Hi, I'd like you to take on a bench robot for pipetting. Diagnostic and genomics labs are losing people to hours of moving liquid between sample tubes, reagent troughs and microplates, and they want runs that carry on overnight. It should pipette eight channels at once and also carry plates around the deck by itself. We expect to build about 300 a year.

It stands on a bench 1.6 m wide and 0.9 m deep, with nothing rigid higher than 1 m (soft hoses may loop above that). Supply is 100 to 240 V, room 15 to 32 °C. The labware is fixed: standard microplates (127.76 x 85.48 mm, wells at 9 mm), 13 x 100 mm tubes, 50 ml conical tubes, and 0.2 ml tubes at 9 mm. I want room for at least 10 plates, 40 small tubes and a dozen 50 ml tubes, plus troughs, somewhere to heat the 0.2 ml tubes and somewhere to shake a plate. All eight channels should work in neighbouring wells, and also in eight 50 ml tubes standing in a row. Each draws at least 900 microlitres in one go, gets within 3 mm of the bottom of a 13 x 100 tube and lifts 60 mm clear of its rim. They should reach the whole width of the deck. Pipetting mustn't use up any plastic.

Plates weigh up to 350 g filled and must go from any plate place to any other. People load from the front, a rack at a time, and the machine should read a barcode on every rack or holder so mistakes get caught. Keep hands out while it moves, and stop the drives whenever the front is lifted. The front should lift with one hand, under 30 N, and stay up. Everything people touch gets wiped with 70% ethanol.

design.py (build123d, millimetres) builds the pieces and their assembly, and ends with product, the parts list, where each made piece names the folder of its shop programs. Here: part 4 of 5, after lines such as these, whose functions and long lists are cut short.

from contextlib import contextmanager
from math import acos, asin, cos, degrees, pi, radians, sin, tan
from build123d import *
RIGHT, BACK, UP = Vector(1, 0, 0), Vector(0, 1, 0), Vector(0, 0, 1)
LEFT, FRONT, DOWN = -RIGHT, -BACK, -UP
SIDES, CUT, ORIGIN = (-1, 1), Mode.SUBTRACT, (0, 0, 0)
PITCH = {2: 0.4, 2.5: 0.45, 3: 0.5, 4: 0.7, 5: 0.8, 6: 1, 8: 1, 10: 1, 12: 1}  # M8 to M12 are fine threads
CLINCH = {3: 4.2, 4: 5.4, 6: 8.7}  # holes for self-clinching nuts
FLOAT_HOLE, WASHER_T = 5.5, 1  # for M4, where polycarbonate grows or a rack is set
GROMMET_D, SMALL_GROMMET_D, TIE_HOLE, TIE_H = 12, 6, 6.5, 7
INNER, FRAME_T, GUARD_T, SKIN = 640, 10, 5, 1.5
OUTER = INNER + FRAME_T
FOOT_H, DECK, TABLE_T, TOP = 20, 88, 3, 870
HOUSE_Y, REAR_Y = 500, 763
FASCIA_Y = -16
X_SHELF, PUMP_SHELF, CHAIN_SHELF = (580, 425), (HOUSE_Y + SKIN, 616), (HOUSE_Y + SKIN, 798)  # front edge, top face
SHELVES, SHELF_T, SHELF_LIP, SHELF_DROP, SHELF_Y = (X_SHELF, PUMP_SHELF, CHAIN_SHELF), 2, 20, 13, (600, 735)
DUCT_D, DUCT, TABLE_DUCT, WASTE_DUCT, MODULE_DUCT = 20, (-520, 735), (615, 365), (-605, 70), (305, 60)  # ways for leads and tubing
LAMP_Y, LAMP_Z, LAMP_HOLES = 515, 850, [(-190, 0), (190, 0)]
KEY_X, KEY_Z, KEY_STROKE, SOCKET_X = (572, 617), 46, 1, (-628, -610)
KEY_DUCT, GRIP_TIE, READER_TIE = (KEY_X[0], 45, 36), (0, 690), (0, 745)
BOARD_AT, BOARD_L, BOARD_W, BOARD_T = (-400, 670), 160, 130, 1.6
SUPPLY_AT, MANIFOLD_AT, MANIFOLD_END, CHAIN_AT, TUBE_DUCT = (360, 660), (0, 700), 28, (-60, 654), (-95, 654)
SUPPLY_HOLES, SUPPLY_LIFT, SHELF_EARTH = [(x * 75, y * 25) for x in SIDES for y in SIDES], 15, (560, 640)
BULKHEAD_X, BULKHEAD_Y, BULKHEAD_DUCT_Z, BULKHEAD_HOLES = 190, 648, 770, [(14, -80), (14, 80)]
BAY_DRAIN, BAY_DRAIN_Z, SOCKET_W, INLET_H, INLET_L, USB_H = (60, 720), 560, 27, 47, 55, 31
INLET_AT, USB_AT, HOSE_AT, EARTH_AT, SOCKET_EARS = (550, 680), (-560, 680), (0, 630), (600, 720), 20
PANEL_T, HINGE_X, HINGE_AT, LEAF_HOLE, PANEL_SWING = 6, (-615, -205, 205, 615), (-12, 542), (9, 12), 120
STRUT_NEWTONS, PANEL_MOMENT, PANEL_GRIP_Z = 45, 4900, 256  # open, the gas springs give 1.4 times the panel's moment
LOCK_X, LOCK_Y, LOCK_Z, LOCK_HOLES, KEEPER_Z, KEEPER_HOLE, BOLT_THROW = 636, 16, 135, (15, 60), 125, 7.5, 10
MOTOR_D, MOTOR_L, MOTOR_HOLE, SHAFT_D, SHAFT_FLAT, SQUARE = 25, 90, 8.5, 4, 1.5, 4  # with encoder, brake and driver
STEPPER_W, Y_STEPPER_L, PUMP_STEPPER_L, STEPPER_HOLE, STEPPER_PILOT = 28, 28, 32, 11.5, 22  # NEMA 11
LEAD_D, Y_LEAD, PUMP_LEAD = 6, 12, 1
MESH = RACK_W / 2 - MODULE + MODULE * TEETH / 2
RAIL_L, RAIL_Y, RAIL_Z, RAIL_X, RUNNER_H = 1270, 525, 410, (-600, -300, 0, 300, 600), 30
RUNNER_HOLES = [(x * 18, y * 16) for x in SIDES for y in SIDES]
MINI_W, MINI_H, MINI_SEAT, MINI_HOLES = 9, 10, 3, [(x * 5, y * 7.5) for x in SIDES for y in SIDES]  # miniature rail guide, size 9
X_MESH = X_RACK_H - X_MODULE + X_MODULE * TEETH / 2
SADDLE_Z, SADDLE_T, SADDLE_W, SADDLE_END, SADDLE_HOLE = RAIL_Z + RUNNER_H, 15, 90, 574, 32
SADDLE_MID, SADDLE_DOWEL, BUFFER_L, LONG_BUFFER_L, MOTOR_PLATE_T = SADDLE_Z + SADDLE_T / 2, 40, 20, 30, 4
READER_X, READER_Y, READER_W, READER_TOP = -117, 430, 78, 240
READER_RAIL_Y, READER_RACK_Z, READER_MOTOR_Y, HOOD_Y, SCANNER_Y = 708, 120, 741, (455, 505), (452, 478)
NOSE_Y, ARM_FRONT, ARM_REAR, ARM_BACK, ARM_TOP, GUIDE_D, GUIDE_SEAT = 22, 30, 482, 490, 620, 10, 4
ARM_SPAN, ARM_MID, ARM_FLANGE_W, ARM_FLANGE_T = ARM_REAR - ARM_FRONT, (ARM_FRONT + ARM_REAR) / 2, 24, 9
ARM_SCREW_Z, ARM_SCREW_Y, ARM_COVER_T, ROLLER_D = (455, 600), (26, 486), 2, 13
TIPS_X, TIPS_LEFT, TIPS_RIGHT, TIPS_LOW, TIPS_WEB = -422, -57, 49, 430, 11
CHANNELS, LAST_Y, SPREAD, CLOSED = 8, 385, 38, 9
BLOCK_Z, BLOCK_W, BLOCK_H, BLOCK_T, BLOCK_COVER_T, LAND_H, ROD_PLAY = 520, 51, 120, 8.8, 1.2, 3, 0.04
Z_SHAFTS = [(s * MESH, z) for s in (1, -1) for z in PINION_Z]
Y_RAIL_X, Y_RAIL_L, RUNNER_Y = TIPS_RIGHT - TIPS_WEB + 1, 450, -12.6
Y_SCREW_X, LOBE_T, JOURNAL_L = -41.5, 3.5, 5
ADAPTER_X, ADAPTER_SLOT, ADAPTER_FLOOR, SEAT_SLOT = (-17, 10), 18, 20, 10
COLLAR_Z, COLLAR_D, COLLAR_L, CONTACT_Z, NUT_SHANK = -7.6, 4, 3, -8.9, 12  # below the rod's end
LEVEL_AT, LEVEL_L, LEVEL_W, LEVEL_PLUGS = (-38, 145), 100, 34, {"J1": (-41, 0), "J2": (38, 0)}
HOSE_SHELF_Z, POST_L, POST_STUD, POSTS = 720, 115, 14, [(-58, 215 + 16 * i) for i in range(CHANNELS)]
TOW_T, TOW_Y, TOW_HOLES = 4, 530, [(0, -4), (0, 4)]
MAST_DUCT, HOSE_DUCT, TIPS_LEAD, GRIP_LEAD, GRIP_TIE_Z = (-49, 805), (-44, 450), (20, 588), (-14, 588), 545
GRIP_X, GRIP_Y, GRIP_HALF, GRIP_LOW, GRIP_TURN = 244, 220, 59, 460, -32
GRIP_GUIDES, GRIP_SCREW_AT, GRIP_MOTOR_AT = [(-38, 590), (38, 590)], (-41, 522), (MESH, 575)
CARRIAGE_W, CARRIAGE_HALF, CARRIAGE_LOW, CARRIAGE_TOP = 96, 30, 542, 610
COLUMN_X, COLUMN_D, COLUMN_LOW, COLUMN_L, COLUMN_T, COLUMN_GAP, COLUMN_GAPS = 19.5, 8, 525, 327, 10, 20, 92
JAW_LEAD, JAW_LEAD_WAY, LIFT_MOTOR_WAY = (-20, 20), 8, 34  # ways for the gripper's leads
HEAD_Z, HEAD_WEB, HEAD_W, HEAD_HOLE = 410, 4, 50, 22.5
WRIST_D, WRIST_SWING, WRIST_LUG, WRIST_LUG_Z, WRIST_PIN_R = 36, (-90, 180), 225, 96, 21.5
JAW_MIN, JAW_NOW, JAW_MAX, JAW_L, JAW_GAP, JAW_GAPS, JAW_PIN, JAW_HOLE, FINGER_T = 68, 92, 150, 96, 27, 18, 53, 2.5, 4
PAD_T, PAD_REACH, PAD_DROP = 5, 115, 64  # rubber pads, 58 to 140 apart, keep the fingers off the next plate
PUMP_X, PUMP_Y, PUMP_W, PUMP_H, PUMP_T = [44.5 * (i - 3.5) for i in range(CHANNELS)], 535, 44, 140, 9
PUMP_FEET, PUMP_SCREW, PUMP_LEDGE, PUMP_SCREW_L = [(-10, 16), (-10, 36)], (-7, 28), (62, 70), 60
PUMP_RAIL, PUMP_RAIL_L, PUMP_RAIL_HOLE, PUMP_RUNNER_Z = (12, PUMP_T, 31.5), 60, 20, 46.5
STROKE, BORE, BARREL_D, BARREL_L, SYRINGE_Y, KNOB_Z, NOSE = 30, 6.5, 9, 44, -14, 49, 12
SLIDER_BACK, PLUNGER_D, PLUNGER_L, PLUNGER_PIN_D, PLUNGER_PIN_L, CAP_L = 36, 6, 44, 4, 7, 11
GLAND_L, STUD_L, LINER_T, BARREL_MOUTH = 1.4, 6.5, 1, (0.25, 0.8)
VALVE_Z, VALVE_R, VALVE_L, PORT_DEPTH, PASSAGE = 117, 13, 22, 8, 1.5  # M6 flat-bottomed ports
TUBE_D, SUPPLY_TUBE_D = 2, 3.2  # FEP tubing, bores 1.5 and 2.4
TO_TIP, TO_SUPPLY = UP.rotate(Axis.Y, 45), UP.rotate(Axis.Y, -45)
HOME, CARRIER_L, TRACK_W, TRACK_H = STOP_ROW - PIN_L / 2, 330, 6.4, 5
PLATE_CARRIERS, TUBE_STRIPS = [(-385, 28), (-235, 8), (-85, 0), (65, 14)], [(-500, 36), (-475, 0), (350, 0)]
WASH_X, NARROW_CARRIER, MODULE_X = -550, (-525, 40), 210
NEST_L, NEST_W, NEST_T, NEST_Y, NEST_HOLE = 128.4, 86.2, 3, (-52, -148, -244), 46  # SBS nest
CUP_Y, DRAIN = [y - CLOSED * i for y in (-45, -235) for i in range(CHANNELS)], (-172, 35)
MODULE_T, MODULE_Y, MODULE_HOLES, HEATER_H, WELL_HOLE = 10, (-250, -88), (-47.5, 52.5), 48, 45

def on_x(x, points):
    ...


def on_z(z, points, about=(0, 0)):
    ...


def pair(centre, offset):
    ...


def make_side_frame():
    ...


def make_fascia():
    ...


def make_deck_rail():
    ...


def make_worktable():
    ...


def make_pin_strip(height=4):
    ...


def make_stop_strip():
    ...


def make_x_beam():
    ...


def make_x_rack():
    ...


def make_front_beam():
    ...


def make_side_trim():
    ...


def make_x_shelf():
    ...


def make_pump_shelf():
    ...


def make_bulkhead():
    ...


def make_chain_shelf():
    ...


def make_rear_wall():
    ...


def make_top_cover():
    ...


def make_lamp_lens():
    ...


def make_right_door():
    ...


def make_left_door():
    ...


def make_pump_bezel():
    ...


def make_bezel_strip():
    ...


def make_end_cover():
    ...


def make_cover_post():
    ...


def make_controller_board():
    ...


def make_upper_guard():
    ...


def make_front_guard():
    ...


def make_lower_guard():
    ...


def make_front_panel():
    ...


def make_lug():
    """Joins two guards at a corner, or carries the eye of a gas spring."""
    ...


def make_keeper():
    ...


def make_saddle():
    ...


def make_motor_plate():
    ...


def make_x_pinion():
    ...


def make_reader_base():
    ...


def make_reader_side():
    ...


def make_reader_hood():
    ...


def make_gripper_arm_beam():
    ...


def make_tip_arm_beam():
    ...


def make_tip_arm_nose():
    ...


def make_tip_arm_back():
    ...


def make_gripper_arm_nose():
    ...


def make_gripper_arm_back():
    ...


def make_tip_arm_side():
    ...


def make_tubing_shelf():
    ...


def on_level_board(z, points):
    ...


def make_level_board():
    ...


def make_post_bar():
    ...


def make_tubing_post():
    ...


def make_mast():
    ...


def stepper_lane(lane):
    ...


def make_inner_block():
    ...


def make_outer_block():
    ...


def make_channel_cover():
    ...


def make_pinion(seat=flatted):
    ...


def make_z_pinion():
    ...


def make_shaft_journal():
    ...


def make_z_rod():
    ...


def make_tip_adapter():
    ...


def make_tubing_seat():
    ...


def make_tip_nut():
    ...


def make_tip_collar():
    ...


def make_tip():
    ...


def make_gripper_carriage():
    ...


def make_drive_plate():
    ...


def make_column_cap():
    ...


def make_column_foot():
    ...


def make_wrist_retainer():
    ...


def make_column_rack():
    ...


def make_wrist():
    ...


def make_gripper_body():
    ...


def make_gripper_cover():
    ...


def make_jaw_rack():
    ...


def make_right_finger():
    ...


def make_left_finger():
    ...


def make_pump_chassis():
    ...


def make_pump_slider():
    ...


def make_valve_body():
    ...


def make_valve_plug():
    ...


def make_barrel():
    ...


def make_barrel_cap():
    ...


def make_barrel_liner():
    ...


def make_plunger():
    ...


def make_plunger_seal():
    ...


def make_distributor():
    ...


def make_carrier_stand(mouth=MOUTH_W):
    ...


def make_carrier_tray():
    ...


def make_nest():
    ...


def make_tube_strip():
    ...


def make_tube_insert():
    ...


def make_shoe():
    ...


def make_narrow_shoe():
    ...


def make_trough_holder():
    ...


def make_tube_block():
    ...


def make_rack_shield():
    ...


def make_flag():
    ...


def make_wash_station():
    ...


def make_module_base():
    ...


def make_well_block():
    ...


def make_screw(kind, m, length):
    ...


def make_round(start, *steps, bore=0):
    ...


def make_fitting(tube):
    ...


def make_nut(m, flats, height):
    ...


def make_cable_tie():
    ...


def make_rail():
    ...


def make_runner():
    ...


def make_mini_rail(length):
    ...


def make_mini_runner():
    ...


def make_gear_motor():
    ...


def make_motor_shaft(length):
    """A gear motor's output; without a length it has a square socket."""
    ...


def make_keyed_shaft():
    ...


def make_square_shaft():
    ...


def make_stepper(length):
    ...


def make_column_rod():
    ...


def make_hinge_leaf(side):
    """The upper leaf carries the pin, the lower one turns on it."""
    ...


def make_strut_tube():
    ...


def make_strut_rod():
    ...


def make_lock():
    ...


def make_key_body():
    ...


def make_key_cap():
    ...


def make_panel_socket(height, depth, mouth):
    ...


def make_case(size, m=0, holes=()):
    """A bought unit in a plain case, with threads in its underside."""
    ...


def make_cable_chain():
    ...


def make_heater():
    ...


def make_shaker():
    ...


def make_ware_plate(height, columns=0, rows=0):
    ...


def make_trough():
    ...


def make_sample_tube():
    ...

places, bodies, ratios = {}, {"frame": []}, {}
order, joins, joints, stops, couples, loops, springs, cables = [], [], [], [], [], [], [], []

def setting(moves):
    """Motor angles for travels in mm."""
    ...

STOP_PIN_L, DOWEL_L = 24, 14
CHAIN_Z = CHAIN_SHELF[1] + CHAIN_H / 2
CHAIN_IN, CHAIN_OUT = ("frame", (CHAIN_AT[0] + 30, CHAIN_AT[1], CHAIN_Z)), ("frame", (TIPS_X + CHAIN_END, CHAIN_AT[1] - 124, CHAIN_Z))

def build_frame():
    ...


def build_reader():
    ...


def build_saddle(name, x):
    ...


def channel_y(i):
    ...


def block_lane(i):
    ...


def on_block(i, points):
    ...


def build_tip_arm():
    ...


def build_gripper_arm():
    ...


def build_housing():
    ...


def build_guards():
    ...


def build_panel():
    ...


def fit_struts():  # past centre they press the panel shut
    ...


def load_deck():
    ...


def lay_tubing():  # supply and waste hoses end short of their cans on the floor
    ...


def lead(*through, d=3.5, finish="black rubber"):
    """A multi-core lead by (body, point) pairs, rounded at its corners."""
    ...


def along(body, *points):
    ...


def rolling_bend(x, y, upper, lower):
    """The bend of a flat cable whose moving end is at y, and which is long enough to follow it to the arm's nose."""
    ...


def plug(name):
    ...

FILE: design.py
def lay_wiring():
    top, (x, z), tag, terminal = PUMP_SHELF[1], INLET_AT, REAR_Y + SKIN - INLET_L, PUMP_SHELF[1] + SUPPLY_LIFT + 25
    across = along("frame", *[(s * (BULKHEAD_X + 30), BULKHEAD_Y, BULKHEAD_DUCT_Z) for s in SIDES])
    above, between, below = [along("frame", (*DUCT, 680), (*DUCT, level)) for level in (840, 440, 380)]
    for dx, dz, colour in ((-7, -6, "brown"), (7, -6, "blue"), (0, 6, "green")):
        lead(*along("frame", (x + dx, tag, z + dz), (x + dx, 675, z - 10), (SUPPLY_AT[0] + 107.5, SUPPLY_AT[1] - 2 * dx, terminal)),
             d=2.5, finish=colour + " plastic")
    earth = ("frame", (EARTH_AT[0] - 6, REAR_Y - 2, EARTH_AT[1]))
    lead(*along("frame", (x, tag, z + 8), (x + 25, 690, z + 25)), earth, d=2.5, finish="green plastic")
    lead(*along("frame", (x, tag, z + 8), (590, 675, 680), (SHELF_EARTH[0] + 6, SHELF_EARTH[1], top + 2)), d=2.5, finish="green plastic")
    lead(*plug("J1"), *across, *along("frame", (BULKHEAD_X + 30, SUPPLY_AT[1], terminal), (SUPPLY_AT[0] - 107.5, SUPPLY_AT[1], terminal)), d=6)
    lead(*along("frame", (USB_AT[0], REAR_Y - 28.5, USB_AT[1]), (USB_AT[0] + 20, 690, 650), (BOARD_AT[0] - BOARD_L / 2 + 5, BOARD_AT[1], top + 10)))
    lead(*plug("J7"), *above, *along("frame", (-250, 600, LAMP_Z), (-250, LAMP_Y + 10, LAMP_Z)))
    for s in SIDES:
        lead(*plug("J6"), *below, *along("frame", (s * 630, 690, 380), (s * 630, 600, 110), (s * 630, 120, 95), (s * LOCK_X, LOCK_Y + 15, LOCK_Z + 30)))
    # These leads pass the reader's lane along the side frame, and go under the table in front of it
    to_table = below + along("frame", (630, 690, 380), (630, 600, 110), (630, 405, 110), (*TABLE_DUCT, 110), (*TABLE_DUCT, 34))
    to_fascia = to_table + along("frame", (KEY_X[0], 285, 34), (KEY_X[0], 45, 34))
    lead(*plug("J8"), *to_fascia, ("frame", (KEY_X[0], 0, KEY_Z)))
    lead(*along("frame", (KEY_X[0], 0, KEY_Z), (sum(KEY_X) / 2, 15, KEY_Z), (KEY_X[1], 0, KEY_Z)))
    tags = along("frame", *[(x, FASCIA_Y + 14, KEY_Z - 5) for x in SOCKET_X])
    lead(earth, ("frame", (560, 748, 770)), *across[::-1], ("frame", (-480, 748, 770)), *to_fascia,
         *along("frame", (KEY_X[0], 25, 34), (SOCKET_X[1], 25, KEY_Z - 5)), tags[1], d=2, finish="green plastic")
    lead(tags[1], ("frame", (sum(SOCKET_X) / 2, 15, KEY_Z - 5)), tags[0], d=2, finish="green plastic")
    last = plug("J4") + across[:1]
    for x in PUMP_X:  # a trunk of 5 x 0.5 mm2, with a drop to each pump
        valve, y = ("frame", (x, PUMP_Y + PUMP_T + MOTOR_L, top + VALVE_Z)), PUMP_Y + PUMP_T + MOTOR_L + 15
        splice = ("frame", (x, BULKHEAD_Y, BULKHEAD_DUCT_Z))
        lead(*last, splice, d=6)
        lead(splice, ("frame", (x, y, top + VALVE_Z)), valve)
        lead(valve, *along("frame", (x, y, top + 86), (x + PUMP_SCREW[0], PUMP_Y + PUMP_SCREW[1] + STEPPER_W / 2, top + 86)), d=2.5)
        last = [splice]
    motor = ("reader", (READER_X, READER_MOTOR_Y - MOTOR_L, READER_RACK_Z + X_MESH))
    z, floor = X_SHELF[1] - SHELF_T - TIE_H, DECK + RUNNER_H + 3 + TIE_H
    lead(*plug("J5"), *below, *along("frame", (-80, READER_TIE[1], z), (280, READER_TIE[1], z), (280, 754, 260)),
         *along("reader", (READER_X, 754, 260), (READER_X, 754, READER_TOP - 15), (READER_X, 595, 200), (READER_X, 595, floor), (READER_X, 635, floor)), motor, d=7)
    lead(motor, ("reader", (READER_X, sum(SCANNER_Y) / 2 + 20, 150)))
    x, z = TIPS_X + TIPS_LEAD[0], TIPS_LEAD[1]
    inside, tips = along("tips x", (x, ARM_REAR - 12, z), (x, ARM_BACK + 15, z))
    lead(*plug("J2"), *above, ("frame", (*TUBE_DUCT, CHAIN_Z + 8)), CHAIN_IN, d=6)
    # The arm's leads cross behind the last rod, on the mast and on the back plate
    up_mast = along("tips x", (x, ARM_REAR - 12, 625), (x, ARM_BACK - 4, 660), (x, ARM_BACK - 4, 740), (TIPS_X - 30, ARM_BACK - 4, 770))
    lead(CHAIN_OUT, *along("tips x", *[(TIPS_X + MAST_DUCT[0], y, MAST_DUCT[1] + 4) for y in (CHAIN_OUT[1][1], ARM_REAR - 22)]),
         *up_mast[::-1], inside, tips, d=6)
    for x, z in Z_SHAFTS:
        lead(tips, *along("tips x", (TIPS_X + x, 595, TIPS_LEAD[1]), (TIPS_X + x, 595, BLOCK_Z + z), (TIPS_X + x, ARM_BACK + MOTOR_L, BLOCK_Z + z)), d=2.5)
    for i in range(CHANNELS):  # a flat cable rolls along to each channel's stepper
        at, = on_block(i, [(Y_SCREW_X - STEPPER_W / 2, -Y_STEPPER_L / 2, stepper_lane(block_lane(i)))])
        (x, y, z), lane = at + Vector(TIPS_X, channel_y(i), BLOCK_Z), TIPS_X - 50 + 4 * i
        lead(inside, *along("tips x", (inside[1][0], ARM_REAR - 1, 612), (lane, ARM_REAR - 1, 612), *rolling_bend(lane, y, 612, 590)),
             *along(f"channel {i + 1}", (lane, y, 590), (x - 0.7, y, 585), (x - 0.7, y, z)), d=1.2)
    (x, y, z), = on_level_board(ARM_TOP + 10 + BOARD_T, [LEVEL_PLUGS["J1"]])
    lead(inside, *up_mast, *along("tips x", (TIPS_X + HOSE_DUCT[0], HOSE_DUCT[1], 770), (TIPS_X + HOSE_DUCT[0], HOSE_DUCT[1], 655),
                                  (TIPS_X + x, y, 655), (TIPS_X + x, y, z)), d=2.5)
    x, y, z = GRIP_X + GRIP_LEAD[0], ARM_BACK + TIE_H, X_SHELF[1] + TIE_H
    gripper, inside = along("gripper x", (x, y, 520), (x, ARM_REAR - 12, GRIP_LEAD[1]))
    lead(*plug("J3"), *between, *along("frame", (-80, GRIP_TIE[1], z), (420, GRIP_TIE[1], z), (420, GRIP_TIE[1], 520)),
         ("gripper x", (x, GRIP_TIE[1], 520)), gripper, d=7, finish="grey plastic")
    lead(gripper, ("gripper x", (x, y, GRIP_LEAD[1])), inside, d=7, finish="grey plastic")
    for feed, x in ((tips, TIPS_X), (gripper, GRIP_X)):
        lead(feed, *along(feed[0], (x, 610, feed[1][2]), (x, SADDLE_END + MOTOR_L - 10, RAIL_Z + X_MESH + MOTOR_D / 2)))
    # The carriage's leads branch in the gap that its buffer keeps behind the drive plate
    face, z = GRIP_Y + CARRIAGE_HALF + MOTOR_PLATE_T, GRIP_MOTOR_AT[1]
    x, y, rear, over = GRIP_X + GRIP_HALF - 7, face + 7, face + MOTOR_L, z + MOTOR_D / 2 + 1.5
    lift = ("gripper y", (GRIP_X + MESH, y, over))
    lead(inside, *along("gripper x", (GRIP_X, ARM_REAR - 5, 608), (x, ARM_REAR - 5, 608), *rolling_bend(x, y, 608, 594)),
         *along("gripper y", (x, y - 6, 600), (x, y, 600), (GRIP_X + MESH, y, 600)), lift)
    lead(lift, *along("gripper y", *on_x(GRIP_X + MESH, [(rear + 15, over), (rear + 15, z), (rear, z)])), d=2.5)
    lead(lift, *along("gripper y", (GRIP_X + 29, y, over), (GRIP_X + 29, y, 530),
                      *on_x(GRIP_X + GRIP_SCREW_AT[0], [(y, 486), (GRIP_Y + 10, 486), (GRIP_Y + 10, GRIP_SCREW_AT[1] - STEPPER_W / 2)])), d=2.5)
    # The wrist's and the jaws' leads go down through the column's cap, clear of the faces that stop it
    fork = ("gripper z", (GRIP_X, GRIP_Y, COLUMN_LOW + COLUMN_L + COLUMN_T + 8))
    lead(lift, ("gripper y", (GRIP_X - 31, y, 680)),
         *along("gripper z", (GRIP_X - 52, GRIP_Y + 25, 905), (GRIP_X, GRIP_Y, 905)), fork, d=5, finish="#e0d2c4 plastic")
    lead(fork, ("gripper z", (GRIP_X, GRIP_Y, COLUMN_LOW + MOTOR_L)), d=2.5, finish="#e0d2c4 plastic")
    x, y = GRIP_X + JAW_LEAD[0], GRIP_Y + JAW_LEAD[1]
    jaws, out = Vector(GRIP_X, GRIP_Y, HEAD_Z + MOTOR_L - 10), BACK.rotate(Axis.Z, GRIP_TURN)
    hang = jaws + out * WRIST_D + DOWN * 35  # a slack loop, which the wrist winds 135 degrees each way
    lead(fork, *along("gripper z", (x, y, fork[1][2] + 15), (x, y, hang.Z), hang, jaws + out * WRIST_D),
         ("wrist", jaws + out * MOTOR_D / 2), d=2.5, finish="#e0d2c4 plastic")
    for name, x, y in zip(("J9", "J10"), (85, 67), MODULE_Y):  # switched power and the bus, for heater and shaker
        lead(*plug(name), *to_table, *along("frame", (*MODULE_DUCT, 34), (*MODULE_DUCT, 112),
                                            (MODULE_DUCT[0], HOME + y, 115), (MODULE_X + x, HOME + y, 120)), d=5)


def assemble():
    build_frame()
    build_reader()
    build_saddle("tips x", TIPS_X)
    build_saddle("gripper x", GRIP_X)
    build_housing()
    build_tip_arm()
    build_gripper_arm()
    load_deck()
    build_panel()
    build_guards()
    fit_struts()
    lay_tubing()
    lay_wiring()
    named = {j["name"]: j for j in joints}
    for j in joints:
        if "after" in j:
            j["after"] = setting(j["after"])
    for c in reversed(couples):
        slide, motor = named[c["follows"]], named[c["drive"]]
        motor["range"] = [end / c["ratio"] for end in slide["range"]]
        if "after" in slide:
            motor["after"] = slide["after"]

    def depth(j):
        return 1 + depth(named[j["on"]]) if j["on"] in named else 0

    joints.sort(key=depth)


def copies(piece, shape):
    return [place * shape for place in places[piece]]


def thread(d, start, end, male=True, pitch=None):
    ends = [(0, 0, z) if isinstance(z, (int, float)) else z for z in (start, end)]
    return [{"male": male, "d": d, "pitch": pitch or PITCH[d], "from": ends[0], "to": ends[1]}]


def tapped(d, depth, normal, points):
    return [t for at in points for t in thread(d, at, Vector(at) - normal * depth, male=False)]


def made(name, material, finish, folder=None):
    return {name: {"folder": folder or name.lower().replace(" ", "_"), "material": material, "finish": finish,
                   **({"threads": MADE_THREADS[name]} if name in MADE_THREADS else {})}}


def bought(sold_as, finish, grams, threads=(), **words):
    return {"bought": sold_as, "finish": finish, "grams": grams, "threads": list(threads), **words}


ALUMINIUM, EXTRUSION, ALUMINIUM_SHEET = "aluminium 6061-T6", "aluminium 6063-T6", "aluminium 5052-H32"
STEEL_SHEET, STAINLESS, STAINLESS_BAR = "steel DC01", "stainless steel 304", "stainless steel 303"
ACETAL, POLYCARBONATE = "acetal (POM)", "polycarbonate"
SLATE, SILVER, PALE, SMOKED = "#8794a3 paint", "#b4b0b2 paint", "#c6ccd2 paint", "#34495c clear"
GEAR_MOTOR = "gear motor 25 mm 24 V 8 W with encoder, brake and bus driver, "
VALVE_MOTOR = "gear motor 25 mm 24 V 8 W with absolute output encoder, brake and bus driver, 0.7 Nm, shaft 4 x 15 with key"
Y_STEPPER = "non-captive linear stepper motor NEMA 11 24 V 4 W with encoder and bus driver, lead 12"
PUMP_STEPPER = "stepper motor NEMA 11 24 V 4 W with encoder, bus driver and lead screw Tr6 x 1"
MINI_GUIDE, MINI_THREADS = "miniature profile rail guide, preloaded, size 9", tapped(3, 3.6, UP, on_z(MINI_H, MINI_HOLES))
GUIDE, KEY = "profile rail guide, size 20", "sprung push key 24 V, M12 x 1, triangular cap"
LOCK, HINGE = "solenoid bolt lock 24 V 5 W with door switch", "hinge 32 x 36 with M4 inserts"
STRUT = f"gas spring {STRUT_NEWTONS} N, stroke 140, damped in extension, with eyes"
ROLLER = "stud-type track roller 13 x 8, M4"
SCREW_NORMS = {"Cap": "ISO4762", "Button": "ISO7380", "Sunk": "ISO10642", "Set": "ISO4026"}
MOTOR_THREADS = tapped(3, 8, UP, pair(ORIGIN, RIGHT * MOTOR_HOLE))
STEPPER_THREADS = tapped(2.5, 6, UP, [(x * STEPPER_HOLE, y * STEPPER_HOLE, 0) for x in SIDES for y in SIDES])
MODULE_THREADS = tapped(3, 8, DOWN, [(x, 0, 0) for x in MODULE_HOLES])
MADE_THREADS = {
    "Tip nut": thread(5, -2, 1 - NUT_SHANK), "Tip adapter": thread(5, -ADAPTER_FLOOR, COLLAR_Z - 3 * PITCH[5], False),
    "Post bar": tapped(8, 10, UP, on_z(0, POSTS)), "Tubing post": thread(8, -2, -POST_STUD),
    "Valve body": [t for way in (DOWN, TO_TIP, TO_SUPPLY) for t in tapped(6, PORT_DEPTH - 1.5, way, [way * VALVE_R + BACK * SYRINGE_Y])],
    "Barrel cap": thread(6, 3, 9.3),
    "Plunger": thread(3, PLUNGER_L + GLAND_L + 1.6, PLUNGER_L + STUD_L), "Plunger seal": thread(3, GLAND_L, STUD_L + 0.8, False),
}


def screw_entry(name):
    kind, _, size = name.split()
    m, length = map(float, size[1:].split("x"))
    if kind == "Sunk" and m < 3:
        return bought(f"countersunk screw {size}, DIN 965", "stainless steel", 0.3, thread(m, -1.2, -length))
    return {"bought": f"{SCREW_NORMS[kind]} {size}", "finish": "stainless steel"}


if __name__ == "__main__":
    assemble()
    assembly = Compound(children=[
        *copies("Side frame", make_side_frame()),  # Side frame
        *copies("Fascia", make_fascia()),  # Fascia
        *copies("Deck rail", make_deck_rail()),  # Deck rail
        *copies("X beam", make_x_beam()),  # X beam
        *copies("Front beam", make_front_beam()),  # Front beam
        *copies("Side trim", make_side_trim()),  # Side trim
        *copies("Worktable", make_worktable()),  # Worktable
        *copies("Pin strip", make_pin_strip()),  # Pin strip
        *copies("Stop strip", make_stop_strip()),  # Stop strip
        *copies("X rack", make_x_rack()),  # X rack
        *copies("X shelf", make_x_shelf()),  # X shelf
        *copies("Pump shelf", make_pump_shelf()),  # Pump shelf
        *copies("Bulkhead", make_bulkhead()),  # Bulkhead
        *copies("Chain shelf", make_chain_shelf()),  # Chain shelf
        *copies("Rear wall", make_rear_wall()),  # Rear wall
        *copies("Top cover", make_top_cover()),  # Top cover
        *copies("Lamp lens", make_lamp_lens()),  # Lamp lens
        *copies("Left door", make_left_door()),  # Left door
        *copies("Right door", make_right_door()),  # Right door
        *copies("Pump bezel", make_pump_bezel()),  # Pump bezel
        *copies("Bezel strip", make_bezel_strip()),  # Bezel strip
        *copies("End cover", make_end_cover()),  # End cover
        *copies("Cover post", make_cover_post()),  # Cover post
        *copies("Controller board", make_controller_board()),  # Controller board
        *copies("Upper guard", make_upper_guard()),  # Upper guard
        *copies("Front guard", make_front_guard()),  # Front guard
        *copies("Lower guard", make_lower_guard()),  # Lower guard
        *copies("Front panel", make_front_panel()),  # Front panel
        *copies("Lug", make_lug()),  # Lug
        *copies("Keeper", make_keeper()),  # Keeper
        *copies("Saddle", make_saddle()),  # Saddle
        *copies("Motor plate", make_motor_plate()),  # Motor plate
        *copies("X pinion", make_x_pinion()),  # X pinion
        *copies("Reader base", make_reader_base()),  # Reader base
        *copies("Reader side", make_reader_side()),  # Reader side
        *copies("Reader hood", make_reader_hood()),  # Reader hood
        *copies("Tip arm nose", make_tip_arm_nose()),  # Tip arm nose
        *copies("Tip arm back", make_tip_arm_back()),  # Tip arm back
        *copies("Gripper arm nose", make_gripper_arm_nose()),  # Gripper arm nose
        *copies("Gripper arm back", make_gripper_arm_back()),  # Gripper arm back
        *copies("Gripper arm beam", make_gripper_arm_beam()),  # Gripper arm beam
        *copies("Tip arm beam", make_tip_arm_beam()),  # Tip arm beam
        *copies("Tip arm side", make_tip_arm_side()),  # Tip arm side
        *copies("Tubing shelf", make_tubing_shelf()),  # Tubing shelf
        *copies("Level board", make_level_board()),  # Level board
        *copies("Post bar", make_post_bar()),  # Post bar
        *copies("Tubing post", make_tubing_post()),  # Tubing post
        *copies("Mast", make_mast()),  # Mast
        *copies("Inner block", make_inner_block()),  # Inner block
        *copies("Outer block", make_outer_block()),  # Outer block
        *copies("Channel cover", make_channel_cover()),  # Channel cover
        *copies("Pinion", make_pinion()),  # Pinion
        *copies("Z pinion", make_z_pinion()),  # Z pinion
        *copies("Shaft journal", make_shaft_journal()),  # Shaft journal
        *copies("Z rod", make_z_rod()),  # Z rod
        *copies("Tip adapter", make_tip_adapter()),  # Tip adapter
        *copies("Tip nut", make_tip_nut()),  # Tip nut
        *copies("Tubing seat", make_tubing_seat()),  # Tubing seat
        *copies("Tip", make_tip()),  # Tip
        *copies("Tip collar", make_tip_collar()),  # Tip collar
        *copies("Gripper carriage", make_gripper_carriage()),  # Gripper carriage
        *copies("Drive plate", make_drive_plate()),  # Drive plate
        *copies("Column cap", make_column_cap()),  # Column cap
        *copies("Column foot", make_column_foot()),  # Column foot
        *copies("Column rack", make_column_rack()),  # Column rack
        *copies("Wrist", make_wrist()),  # Wrist
        *copies("Wrist retainer", make_wrist_retainer()),  # Wrist retainer
        *copies("Gripper body", make_gripper_body()),  # Gripper body
        *copies("Gripper cover", make_gripper_cover()),  # Gripper cover
        *copies("Jaw rack", make_jaw_rack()),  # Jaw rack
        *copies("Right finger", make_right_finger()),  # Right finger
        *copies("Left finger", make_left_finger()),  # Left finger
        *copies("Pump chassis", make_pump_chassis()),  # Pump chassis
        *copies("Pump slider", make_pump_slider()),  # Pump slider
        *copies("Valve body", make_valve_body()),  # Valve body
        *copies("Valve plug", make_valve_plug()),  # Valve plug
        *copies("Barrel", make_barrel()),  # Barrel
        *copies("Barrel cap", make_barrel_cap()),  # Barrel cap
        *copies("Barrel liner", make_barrel_liner()),  # Barrel liner
        *copies("Plunger", make_plunger()),  # Plunger
        *copies("Plunger seal", make_plunger_seal()),  # Plunger seal
        *copies("Distributor", make_distributor()),  # Distributor
        *copies("Carrier stand", make_carrier_stand()),  # Carrier stand
        *copies("Carrier tray", make_carrier_tray()),  # Carrier tray
        *copies("Nest", make_nest()),  # Nest
        *copies("Tube strip", make_tube_strip()),  # Tube strip
        *copies("Tube insert", make_tube_insert()),  # Tube insert
        *copies("Shoe", make_shoe()),  # Shoe
        *copies("Narrow shoe", make_narrow_shoe()),  # Narrow shoe
        *copies("Trough holder", make_trough_holder()),  # Trough holder
        *copies("Tube block", make_tube_block()),  # Tube block
        *copies("Rack shield", make_rack_shield()),  # Rack shield
        *copies("Flag", make_flag()),  # Flag
        *copies("Wash station", make_wash_station()),  # Wash station
        *copies("Module base", make_module_base()),  # Module base
        *copies("Well block", make_well_block()),  # Well block
        *copies("Foot", make_round(-FOOT_H, (30, 0), (5, 10))),  # Foot
        *copies("Buffer", make_round(-8, (4, 0), (15, BUFFER_L))),  # Buffer
        *copies("Long buffer", make_round(-8, (4, 0), (15, LONG_BUFFER_L))),  # Long buffer
        *copies("Rail", make_rail()),  # Rail
        *copies("Runner", make_runner()),  # Runner
        *copies("Y rail", make_mini_rail(Y_RAIL_L)),  # Y rail
        *copies("Y runner", make_mini_runner()),  # Y runner
        *copies("Pump rail", make_mini_rail(PUMP_RAIL_L)),  # Pump rail
        *copies("Pump runner", make_mini_runner()),  # Pump runner
        *copies("Key switch", make_key_body()),  # Key switch
        *copies("Key", make_key_cap()),  # Key
        *copies("Test socket", make_round(-14, (8, 0), (11, 1.5), bore=4)),  # Test socket
        *copies("Gear motor", make_gear_motor()),  # Gear motor
        *copies("Gear motor shaft", make_motor_shaft(16)),  # Gear motor shaft
        *copies("Gripper motor", make_gear_motor()),  # Gripper motor
        *copies("Gripper motor shaft", make_motor_shaft(16)),  # Gripper motor shaft
        *copies("Finger pad", make_case((30, 7, PAD_T))),  # Finger pad
        *copies("Z motor", make_gear_motor()),  # Z motor
        *copies("Z motor shaft", make_motor_shaft(0)),  # Z motor shaft
        *copies("Valve motor", make_gear_motor()),  # Valve motor
        *copies("Valve motor shaft", make_keyed_shaft()),  # Valve motor shaft
        *copies("Y stepper", make_stepper(Y_STEPPER_L)),  # Y stepper
        *copies("Y stepper nut", make_round(-26, (14, -4), bore=LEAD_D)),  # Y stepper nut
        *copies("Y lead screw", make_round(-7, (3, 0), (LEAD_D, ARM_SPAN - 1), (3, ARM_SPAN + 13))),  # Y lead screw
        *copies("Pump stepper", make_stepper(PUMP_STEPPER_L)),  # Pump stepper
        *copies("Pump lead screw", make_round(-26, (14, -4), (LEAD_D, PUMP_SCREW_L))),  # Pump lead screw
        *copies("Pump nut", make_round(-12, (10, 0), (14, 6), bore=LEAD_D)),  # Pump nut
        *copies("Guide shaft", make_round(-GUIDE_SEAT, (GUIDE_D, ARM_SPAN + GUIDE_SEAT))),  # Guide shaft
        *copies("Drive shaft", make_square_shaft()),  # Drive shaft
        *copies("Column rod", make_column_rod()),  # Column rod
        *copies("Roller stud", make_round(-7.5, (4, 0), (8, 1.5), (6, 9.5), (8, 10.5))),  # Roller stud
        *copies("Roller", make_round(1.55, (ROLLER_D, 9.45), bore=6.04)),  # Roller
        *copies("Strut pivot", make_round(-8, (4, 0), (5, 7.2), (9, 10))),  # Strut pivot
        *copies("Thumb screw", make_round(-6, (3, 0), (PLUNGER_PIN_D - 0.02, PLUNGER_PIN_L), (6, 8.5), (12, 11.5))),  # Thumb screw
        *copies("Plunger O-ring", Torus(2.25, 0.5)),  # Plunger O-ring
        *copies("Level contact", make_round(0, (1, 2), (1.5, 10), (2, 15), (3.5, 17))),  # Level contact
        *copies("Fitting", make_fitting(TUBE_D)),  # Fitting
        *copies("Supply fitting", make_fitting(SUPPLY_TUBE_D)),  # Supply fitting
        *copies("Port plug", make_fitting(0)),  # Port plug
        *copies("Hose barb", make_round(-6, (6, 0), (10, 4), (7, 16), bore=4)),  # Hose barb
        *copies("Scanner", make_case((44, 40, 60), 3, [(0, y - sum(SCANNER_Y) / 2) for y in SCANNER_Y])),  # Scanner
        *copies("Power supply", make_case((215, 115, 50), 4, SUPPLY_HOLES)),  # Power supply
        *copies("Mains inlet", make_panel_socket(INLET_H, INLET_L, (24, 16))),  # Mains inlet
        *copies("USB socket", make_panel_socket(USB_H, 30, (8.5, 8))),  # USB socket
        *copies("Grommet", make_round(-4, (GROMMET_D + 0.2, 0), (GROMMET_D + 4, 2), bore=8)),  # Grommet
        *copies("Small grommet", make_round(-COLUMN_T, (SMALL_GROMMET_D + 0.2, 0), (SMALL_GROMMET_D + 2, 2), bore=3)),  # Small grommet
        *copies("Duct grommet", make_round(-4, (DUCT_D + 0.2, 0), (DUCT_D + 5, 2), bore=DUCT_D - 4)),  # Duct grommet
        *copies("Cable tie", make_cable_tie()),  # Cable tie
        *copies("Lock washer", make_round(0, (8, 0.8), bore=4.3)),  # Lock washer
        *copies("Wide washer", make_round(0, (12, WASHER_T), bore=4.3)),  # Wide washer
        *copies("Spacer", make_round(0, (8, SUPPLY_LIFT), bore=4.3)),  # Spacer
        *copies("Earth lug", make_round(0, (13, 0.8), bore=4.3)),  # Earth lug
        *copies("Status lamp", make_case((520, 20, 26), 3, LAMP_HOLES)),  # Status lamp
        *copies("Cable chain", make_cable_chain()),  # Cable chain
        *copies("Chain bracket", make_case((18, 18, TOW_T), 3, TOW_HOLES)),  # Chain bracket
        *copies("Lock", make_lock()),  # Lock
        *copies("Lock bolt", make_round(-BOLT_THROW, (8, 20), (12, 30))),  # Lock bolt
        *copies("Hinge", make_hinge_leaf(1)),  # Hinge
        *copies("Hinge leaf", make_hinge_leaf(-1)),  # Hinge leaf
        *copies("Gas spring", make_strut_tube()),  # Gas spring
        *copies("Gas spring rod", make_strut_rod()),  # Gas spring rod
        *copies("Heater", make_heater()),  # Heater
        *copies("Shaker", make_shaker()),  # Shaker
        *copies("Magnet plate 96", make_ware_plate(18, 12, 8)),  # Magnet plate 96
        *copies("Magnet plate 24", make_ware_plate(18, 6, 4)),  # Magnet plate 24
        *copies("Plate lid", make_ware_plate(10)),  # Plate lid
        *copies("Trough", make_trough()),  # Trough
        *copies("Sample tube", make_sample_tube()),  # Sample tube
        *copies("Nut M3", make_nut(3, 5.5, 2.4)),  # Nut M3
        *copies("Nut M4", make_nut(4, 7, 3.2)),  # Nut M4
        *copies("Nut M5", make_nut(5, 8, 4.7)),  # Nut M5
        *copies("Clinch nut M3", make_round(-0.9, (CLINCH[3], 0), (6.3, 1.5), bore=3)),  # Clinch nut M3
        *copies("Clinch nut M4", make_round(-0.9, (CLINCH[4], 0), (7.9, 2), bore=4)),  # Clinch nut M4
        *copies("Clinch nut M6", make_round(-0.9, (CLINCH[6], 0), (11, 4), bore=6)),  # Clinch nut M6
        *copies("Stop pin", make_round(0, (4, STOP_PIN_L))),  # Stop pin
        *copies("Dowel", make_round(0, (4, DOWEL_L))),  # Dowel
        *copies("Standoff", make_round(0, (4.2, 10), bore=3)),  # Standoff
        *copies("Earth stud", make_screw("Button", 4, 12)),  # Earth stud
        *copies("Button screw M3x12", make_screw("Button", 3, 12)),  # Button screw M3x12
        *copies("Button screw M3x5", make_screw("Button", 3, 5)),  # Button screw M3x5
        *copies("Button screw M3x8", make_screw("Button", 3, 8)),  # Button screw M3x8
        *copies("Button screw M4x12", make_screw("Button", 4, 12)),  # Button screw M4x12
        *copies("Button screw M4x14", make_screw("Button", 4, 14)),  # Button screw M4x14
        *copies("Button screw M4x16", make_screw("Button", 4, 16)),  # Button screw M4x16
        *copies("Button screw M4x20", make_screw("Button", 4, 20)),  # Button screw M4x20
        *copies("Button screw M4x22", make_screw("Button", 4, 22)),  # Button screw M4x22
        *copies("Button screw M4x8", make_screw("Button", 4, 8)),  # Button screw M4x8
        *copies("Button screw M5x20", make_screw("Button", 5, 20)),  # Button screw M5x20
        *copies("Cap screw M2.5x10", make_screw("Cap", 2.5, 10)),  # Cap screw M2.5x10
        *copies("Cap screw M2.5x12", make_screw("Cap", 2.5, 12)),  # Cap screw M2.5x12
        *copies("Cap screw M2.5x8", make_screw("Cap", 2.5, 8)),  # Cap screw M2.5x8
        *copies("Cap screw M2x20", make_screw("Cap", 2, 20)),  # Cap screw M2x20
        *copies("Cap screw M2x5", make_screw("Cap", 2, 5)),  # Cap screw M2x5
        *copies("Cap screw M3x16", make_screw("Cap", 3, 16)),  # Cap screw M3x16
        *copies("Cap screw M3x18", make_screw("Cap", 3, 18)),  # Cap screw M3x18
        *copies("Cap screw M3x20", make_screw("Cap", 3, 20)),  # Cap screw M3x20
        *copies("Cap screw M3x30", make_screw("Cap", 3, 30)),  # Cap screw M3x30
        *copies("Cap screw M3x4", make_screw("Cap", 3, 4)),  # Cap screw M3x4
        *copies("Cap screw M3x8", make_screw("Cap", 3, 8)),  # Cap screw M3x8
        *copies("Cap screw M4x25", make_screw("Cap", 4, 25)),  # Cap screw M4x25
        *copies("Cap screw M5x20", make_screw("Cap", 5, 20)),  # Cap screw M5x20
        *copies("Cap screw M5x8", make_screw("Cap", 5, 8)),  # Cap screw M5x8
        *copies("Set screw M3x5", make_screw("Set", 3, 5)),  # Set screw M3x5
        *copies("Set screw M4x6", make_screw("Set", 4, 6)),  # Set screw M4x6
        *copies("Sunk screw M2x8", make_screw("Sunk", 2, 8)),  # Sunk screw M2x8
        *copies("Sunk screw M3x10", make_screw("Sunk", 3, 10)),  # Sunk screw M3x10
        *copies("Sunk screw M3x14", make_screw("Sunk", 3, 14)),  # Sunk screw M3x14
        *copies("Sunk screw M3x6", make_screw("Sunk", 3, 6)),  # Sunk screw M3x6
        *copies("Sunk screw M3x8", make_screw("Sunk", 3, 8)),  # Sunk screw M3x8
        *copies("Sunk screw M4x16", make_screw("Sunk", 4, 16)),  # Sunk screw M4x16
    ])

    tips, plungers, valves = [[f"{kind} {n}" for n in range(1, CHANNELS + 1)] for kind in ("tip", "plunger", "valve")]
    over_plate, over_cups = [{f"channel {i + 1}": last - (CHANNELS - 1 - i) * CLOSED - channel_y(i) for i in range(CHANNELS)}
                             for last in (HOME + NEST_Y[1] + 3.5 * CLOSED, HOME + CUP_Y[0])]
    valve = Vector(PUMP_X[0], PUMP_Y + SYRINGE_Y, PUMP_SHELF[1] + VALVE_Z)
    plate_x, plate_y = PLATE_CARRIERS[3][0], HOME - PLATE_CARRIERS[3][1] + NEST_Y[2]
    product = {
        "name": "Liquid handling workstation, 150 size",
        "yearly": 300,
        "pieces": {
            **made("Side frame", ALUMINIUM, SLATE),
            **made("Fascia", EXTRUSION, SILVER),
            **made("Deck rail", EXTRUSION, "aluminium"),
            **made("X beam", EXTRUSION, SLATE),
            **made("Front beam", EXTRUSION, SILVER),
            **made("Side trim", EXTRUSION, "#5c626b paint"),
            **made("Worktable", STAINLESS, "stainless steel"),
            **made("Pin strip", ACETAL, "black plastic"),
            **made("Stop strip", ACETAL, "black plastic"),
            **made("X rack", STAINLESS_BAR, "stainless steel"),
            **made("X shelf", STEEL_SHEET, "#5a6678 paint"),
            **made("Pump shelf", STEEL_SHEET, SLATE),
            **made("Bulkhead", STEEL_SHEET, SLATE),
            **made("Chain shelf", STEEL_SHEET, "#33363b paint"),
            **made("Rear wall", STEEL_SHEET, SLATE),
            **made("Top cover", STEEL_SHEET, "#9a9ca3 paint"),
            **made("Lamp lens", POLYCARBONATE, "#3f8a78 plastic"),
            **made("Left door", STEEL_SHEET, SLATE),
            **made("Right door", STEEL_SHEET, SLATE),
            **made("Pump bezel", STEEL_SHEET, SLATE),
            **made("Bezel strip", STEEL_SHEET, SLATE),
            **made("End cover", "ABS", "#b9bcc4 plastic"),
            **made("Cover post", "ABS", "#b9bcc4 plastic"),
            **made("Controller board", "FR4", "green"),
            **made("Upper guard", POLYCARBONATE, SMOKED),
            **made("Front guard", POLYCARBONATE, SMOKED),
            **made("Lower guard", POLYCARBONATE, SMOKED),
            **made("Front panel", POLYCARBONATE, SMOKED),
            **made("Lug", ALUMINIUM, "black anodised"),
            **made("Keeper", ALUMINIUM, "black anodised"),
            **made("Saddle", ALUMINIUM, "aluminium"),
            **made("Motor plate", ALUMINIUM, "aluminium"),
            **made("X pinion", "brass C360", "brass"),
            **made("Reader base", ALUMINIUM_SHEET, SLATE),
            **made("Reader side", ALUMINIUM_SHEET, SLATE),

            **made("Reader hood", ALUMINIUM_SHEET, SLATE),
            **made("Tip arm nose", ALUMINIUM, SILVER),
            **made("Tip arm back", ALUMINIUM, "aluminium"),
            **made("Gripper arm nose", ALUMINIUM, SILVER),
            **made("Gripper arm back", ALUMINIUM, "aluminium"),
            **made("Gripper arm beam", EXTRUSION, PALE),
            **made("Tip arm beam", EXTRUSION, PALE),
            **made("Tip arm side", ALUMINIUM_SHEET, PALE),
            **made("Tubing shelf", ALUMINIUM_SHEET, PALE),
            **made("Level board", "FR4", "green"),
            **made("Post bar", ALUMINIUM, "aluminium"),
            **made("Tubing post", ACETAL, "black plastic"),
            **made("Mast", ALUMINIUM_SHEET, PALE),
            **made("Inner block", ALUMINIUM, "black anodised"),
            **made("Outer block", ALUMINIUM, "black anodised"),
            **made("Channel cover", "phosphor bronze", "bronze"),
            **made("Pinion", "brass C360", "brass"),
            **made("Z pinion", "brass C360", "brass"),
            **made("Shaft journal", ACETAL, "white plastic"),
            **made("Z rod", STAINLESS_BAR, "stainless steel"),
            **made("Tip adapter", ACETAL, "black plastic"),
            **made("Tip nut", "brass C360", "brass"),
            **made("Tubing seat", ACETAL, "black plastic"),
            **made("Tip", "stainless steel 316", "stainless steel"),
            **made("Tip collar", "stainless steel 316", "stainless steel"),
            **made("Gripper carriage", ACETAL, "black plastic"),
            **made("Drive plate", ALUMINIUM, "aluminium"),
            **made("Column cap", ALUMINIUM, "aluminium"),
            **made("Column foot", ALUMINIUM, "black anodised"),
            **made("Column rack", STAINLESS_BAR, "stainless steel"),
            **made("Wrist", ALUMINIUM, "black anodised"),
            **made("Wrist retainer", ACETAL, "black plastic"),
            **made("Gripper body", ALUMINIUM, "black anodised"),
            **made("Gripper cover", STAINLESS, "stainless steel"),
            **made("Jaw rack", STAINLESS_BAR, "stainless steel"),
            **made("Right finger", STAINLESS, "stainless steel"),
            **made("Left finger", STAINLESS, "stainless steel"),
            **made("Pump chassis", ALUMINIUM, "black anodised"),
            **made("Pump slider", ALUMINIUM, "black anodised"),
            **made("Valve body", "PCTFE", "#e4ecf2 plastic"),
            **made("Valve plug", "PEEK", "white plastic"),
            **made("Barrel", "borosilicate glass 3.3", "clear"),
            **made("Barrel cap", "stainless steel 316", "stainless steel"),
            **made("Barrel liner", "PTFE", "white plastic"),
            **made("Plunger", STAINLESS_BAR, "stainless steel"),
            **made("Plunger seal", "PTFE", "white plastic"),
            **made("Distributor", "PVDF", "white plastic"),
            **made("Carrier stand", EXTRUSION, "black anodised"),
            **made("Carrier tray", ALUMINIUM_SHEET, PALE),
            **made("Nest", "PP", "#c6ccd2 plastic"),
            **made("Tube strip", ACETAL, "white plastic"),
            **made("Tube insert", "PP", "#1f63c4 plastic"),
            **made("Shoe", "PVC", "#a9abb0 plastic"),
            **made("Narrow shoe", "PVC", "#a9abb0 plastic"),
            **made("Trough holder", "PVC", "#a9abb0 plastic"),
            **made("Tube block", "PVC", "#cfd6cc plastic"),
            **made("Rack shield", POLYCARBONATE, "#6d8f78 clear"),
            **made("Flag", ACETAL, "white plastic"),
            **made("Wash station", "PP", "#d9d5c0 plastic"),
            **made("Module base", ALUMINIUM, "aluminium"),
            **made("Well block", ALUMINIUM, "black anodised"),
            "Foot": bought("rubber foot 30 x 20 with M5 stud", "black rubber", 25, thread(5, 0, 10)),
            "Buffer": bought(f"polyurethane buffer 15 x {BUFFER_L} with M4 stud", "black plastic", 7, thread(4, 0, -8)),
            "Long buffer": bought(f"polyurethane buffer 15 x {LONG_BUFFER_L} with M4 stud", "black plastic", 9, thread(4, 0, -8)),
            "Rail": bought(GUIDE, "steel", 2800),
            "Runner": bought(GUIDE, "steel", 300, tapped(5, 6, UP, on_z(RUNNER_H, RUNNER_HOLES))),
            "Y rail": bought(f"{MINI_GUIDE} x {Y_RAIL_L}", "steel", 170),
            "Y runner": bought(f"{MINI_GUIDE} x {Y_RAIL_L}", "steel", 16, MINI_THREADS),
            "Pump rail": bought(f"{MINI_GUIDE} x {PUMP_RAIL_L}", "steel", 23),
            "Pump runner": bought(f"{MINI_GUIDE} x {PUMP_RAIL_L}", "steel", 16, MINI_THREADS),
            "Key switch": bought(KEY, "black plastic", 6, thread(12, 0, -12)),
            "Key": bought(KEY, "#dfe3dc plastic", 1),
            "Test socket": bought("4 mm earth-bonding socket, M8 x 1", "nickel", 5, thread(8, 0, -12)),
            "Gear motor": bought(GEAR_MOTOR + "0.4 Nm, shaft 4 x 16", "steel", 170, MOTOR_THREADS),
            "Gear motor shaft": bought(GEAR_MOTOR + "0.4 Nm, shaft 4 x 16", "steel", 4),
            "Gripper motor": bought(GEAR_MOTOR + "0.7 Nm, shaft 4 x 16", "steel", 170, MOTOR_THREADS),
            "Gripper motor shaft": bought(GEAR_MOTOR + "0.7 Nm, shaft 4 x 16", "steel", 4),
            "Finger pad": bought("self-adhesive EPDM pad 30 x 7 x 5", "black rubber", 1.3, material="rubber EPDM"),
            "Z motor": bought(GEAR_MOTOR + "0.4 Nm, square socket 4", "steel", 170, MOTOR_THREADS),
            "Z motor shaft": bought(GEAR_MOTOR + "0.4 Nm, square socket 4", "steel", 2),
            "Valve motor": bought(VALVE_MOTOR, "steel", 170, MOTOR_THREADS),
            "Valve motor shaft": bought(VALVE_MOTOR, "stainless steel", 3),
            "Y stepper": bought(Y_STEPPER, "blackened steel", 110, STEPPER_THREADS),
            "Y stepper nut": bought(Y_STEPPER, "black plastic", 10, thread(LEAD_D, -4, -26, False, 2)),
            "Y lead screw": bought("lead screw Tr6 x 12 P2, M3 ends", "stainless steel", 85,
                                   thread(3, 0, -7) + thread(LEAD_D, 0, ARM_SPAN - 1, pitch=2) + thread(3, ARM_SPAN - 1, ARM_SPAN + 13)),
            "Pump stepper": bought(PUMP_STEPPER, "blackened steel", 110, STEPPER_THREADS),
            "Pump lead screw": bought(PUMP_STEPPER, "stainless steel", 25, thread(LEAD_D, 2, PUMP_SCREW_L, pitch=PUMP_LEAD)),
            "Pump nut": bought("anti-backlash lead screw nut Tr6 x 1, mounting thread M10 x 1", "black plastic", 3,
                               thread(LEAD_D, 6, -12, False, PUMP_LEAD) + thread(10, 0, -12)),
            "Guide shaft": bought("hardened ground shaft 10 x 460", "steel", 283),
            "Drive shaft": bought("ground stainless square bar 4 x 473", "stainless steel", 60),
            "Column rod": bought(f"hardened ground shaft 8 x {COLUMN_L}, ends tapped M4", "chrome", 127,
                                 thread(4, 0, 10, False) + thread(4, COLUMN_L, COLUMN_L - 10, False)),
            "Roller stud": bought(ROLLER, "steel", 4, thread(4, 0, -7.5)),
            "Roller": bought(ROLLER, "steel", 6),
            "Strut pivot": bought("shoulder screw 5 x 7.2, M4", "stainless steel", 3, thread(4, 0, -8)),
            "Thumb screw": bought("knurled shoulder screw 4 x 7, M3", "stainless steel", 4, thread(3, 0, -6)),
            "Plunger O-ring": {"bought": "ORING 3.5x1", "material": "rubber EPDM"},
            "Level contact": bought("screw-in spring contact pin M2 x 17 with solder cup", "brass", 0.3, thread(2, 15, 10)),
            "Fitting": bought("flangeless fitting M6 with ferrule, for 2 mm tube", "white plastic", 1, thread(6, 1, -6.2), material="PEEK"),
            "Supply fitting": bought("flangeless fitting M6 with ferrule, for 3.2 mm tube", "white plastic", 1, thread(6, 1, -6.2), material="PEEK"),
            "Port plug": bought("flat-bottom port plug M6", "white plastic", 1, thread(6, 1, -6.2), material="PEEK"),
            "Hose barb": bought("hose barb M6 x 6", "white plastic", 1, thread(6, 0, -6), material="PP"),
            "Scanner": bought("barcode scanner 24 V 3 W", "black plastic", 120,
                              tapped(3, 8, DOWN, [(0, y - sum(SCANNER_Y) / 2, 0) for y in SCANNER_Y])),
            "Power supply": bought("enclosed power supply 100-240 V to 24 V 600 W", "aluminium", 950, tapped(4, 8, DOWN, on_z(0, SUPPLY_HOLES))),
            "Mains inlet": bought("mains inlet C14 with switch, filter and 10 A fuse", "black plastic", 45),
            "USB socket": bought("panel USB-B socket with lead", "black plastic", 25),
            "Grommet": bought("rubber grommet for a 12 mm hole", "black rubber", 1, material="rubber"),
            "Small grommet": bought("rubber sleeve grommet for a 6 mm hole, 10 long", "black rubber", 0.2, material="rubber"),
            "Duct grommet": bought("open rubber grommet for a 20 mm hole", "black rubber", 2, material="rubber"),
            "Cable tie": bought("push-mount cable tie, strain relief for a 6.5 mm hole", "black plastic", 1, material="nylon PA66"),
            "Lock washer": bought("toothed lock washer M4, DIN 6798", "zinc steel", 0.2),
            "Wide washer": bought("wide washer M4, ISO 7093", "stainless steel", 0.8),
            "Spacer": bought("spacer sleeve 8 x 4.3 x 15", "aluminium", 1.5),
            "Earth lug": bought("ring terminal M4", "tin", 1),
            "Status lamp": bought("green LED bar 24 V 4 W", "#3f8a78 plastic", 150, tapped(3, 8, DOWN, on_z(0, LAMP_HOLES))),
            "Cable chain": bought("cable chain 18 x 25", "black plastic", 300),
            "Chain bracket": bought("end bracket for cable chain 18 x 25, M3 threads", "zinc steel", 9, tapped(3, TOW_T, DOWN, on_z(0, TOW_HOLES))),
            "Lock": bought(LOCK, "black plastic", 180, tapped(4, 7.8, RIGHT, [(OUTER - LOCK_X, 0, z) for z in LOCK_HOLES])),
            "Lock bolt": bought(LOCK, "steel", 20),
            "Hinge": bought(HINGE, "black plastic", 12, tapped(4, 7.5, BACK, pair((0, 6, LEAF_HOLE[1]), RIGHT * LEAF_HOLE[0]))),
            "Hinge leaf": bought(HINGE, "black plastic", 10, tapped(4, 7.5, BACK, pair((0, 6, -LEAF_HOLE[1]), RIGHT * LEAF_HOLE[0]))),
            "Gas spring": bought(STRUT, "black paint", 70),
            "Gas spring rod": bought(STRUT, "blackened steel", 45),
            "Heater": bought("Peltier plate thermostat 24 V 100 W with fan, sensor and thermal fuse", "#ece8dc plastic", 900,
                             MODULE_THREADS + tapped(2, 7, UP, pair((0, 0, HEATER_H), RIGHT * WELL_HOLE))),
            "Shaker": bought("orbital microplate shaker 24 V 20 W", "#45464a paint", 1400, MODULE_THREADS),
            "Magnet plate 96": bought("SBS magnet plate, 96 rings", "#b02a48 plastic", 300, prop=True),
            "Magnet plate 24": bought("SBS magnet plate, 24 posts", "#b02a48 plastic", 250, prop=True),
            "Plate lid": bought("SBS plate with lid", "#7d848e plastic", 60, prop=True),
            "Trough": bought("reagent trough 300 ml", "#7fe3b0 plastic", 35, prop=True, material="PP"),
            "Sample tube": bought("conical tube 50 ml, open", "clear", 10, prop=True, material="PP"),
            "Nut M3": {"bought": "ISO4032 M3"},
            "Nut M4": {"bought": "ISO4032 M4"},
            "Nut M5": {"bought": "ISO4032 M5"},
            "Clinch nut M3": {"bought": "CLINCH M3"},
            "Clinch nut M4": {"bought": "CLINCH M4"},
            "Clinch nut M6": {"bought": "CLINCH M6"},
            "Stop pin": {"bought": f"ISO2338 4x{STOP_PIN_L}"},
            "Dowel": {"bought": f"ISO2338 4x{DOWEL_L}"},
            "Standoff": {"bought": "STANDOFF M3x10"},
            "Earth stud": {"bought": "ISO7380 M4x12"},
            **{name: screw_entry(name) for name in places if " screw M" in name},
        },
        "bodies": bodies, "joins": joins, "joints": joints, "stops": stops, "couples": couples, "loops": loops,
        "springs": springs, "cables": cables, "order": order,
        "carries": [{"on": ["Nest-2"], "newtons": 22}, {"on": ["Left finger-1", "Right finger-1"], "newtons": 4}],
        "show": [
            {"light": True, "seconds": 0.3},
            {"move": setting({"tips x": PLATE_CARRIERS[2][0] - 5.5 * CLOSED - TIPS_X, **over_plate, "gripper x": plate_x - GRIP_X,
                              "gripper y": plate_y + PAD_REACH - GRIP_Y, "wrist": -GRIP_TURN, "right jaw": (JAW_MAX - JAW_NOW) / 2}), "seconds": 1.4},
            {"move": setting({**dict.fromkeys(tips, -85), "gripper z": -181}), "seconds": 0.7},
            {"move": setting({**dict.fromkeys(plungers, -STROKE), "right jaw": (127.8 - JAW_NOW) / 2 + PAD_T}), "seconds": 0.7},
            {"move": setting({**dict.fromkeys(tips, 0), "gripper z": -161, "plate": 20}), "seconds": 0.6},
            {"move": setting({"tips x": WASH_X - TIPS_X, **over_cups, "gripper z": -181, "plate": 0, "reader": 400}), "seconds": 1},
            {"move": setting({**dict.fromkeys(tips, -75), **dict.fromkeys(plungers, 0), "right jaw": (JAW_MAX - JAW_NOW) / 2}), "seconds": 0.8},
            {"move": setting({**dict.fromkeys(tips, 0), **dict.fromkeys(valves, 135), "gripper z": 0}), "seconds": 0.7},
        ],
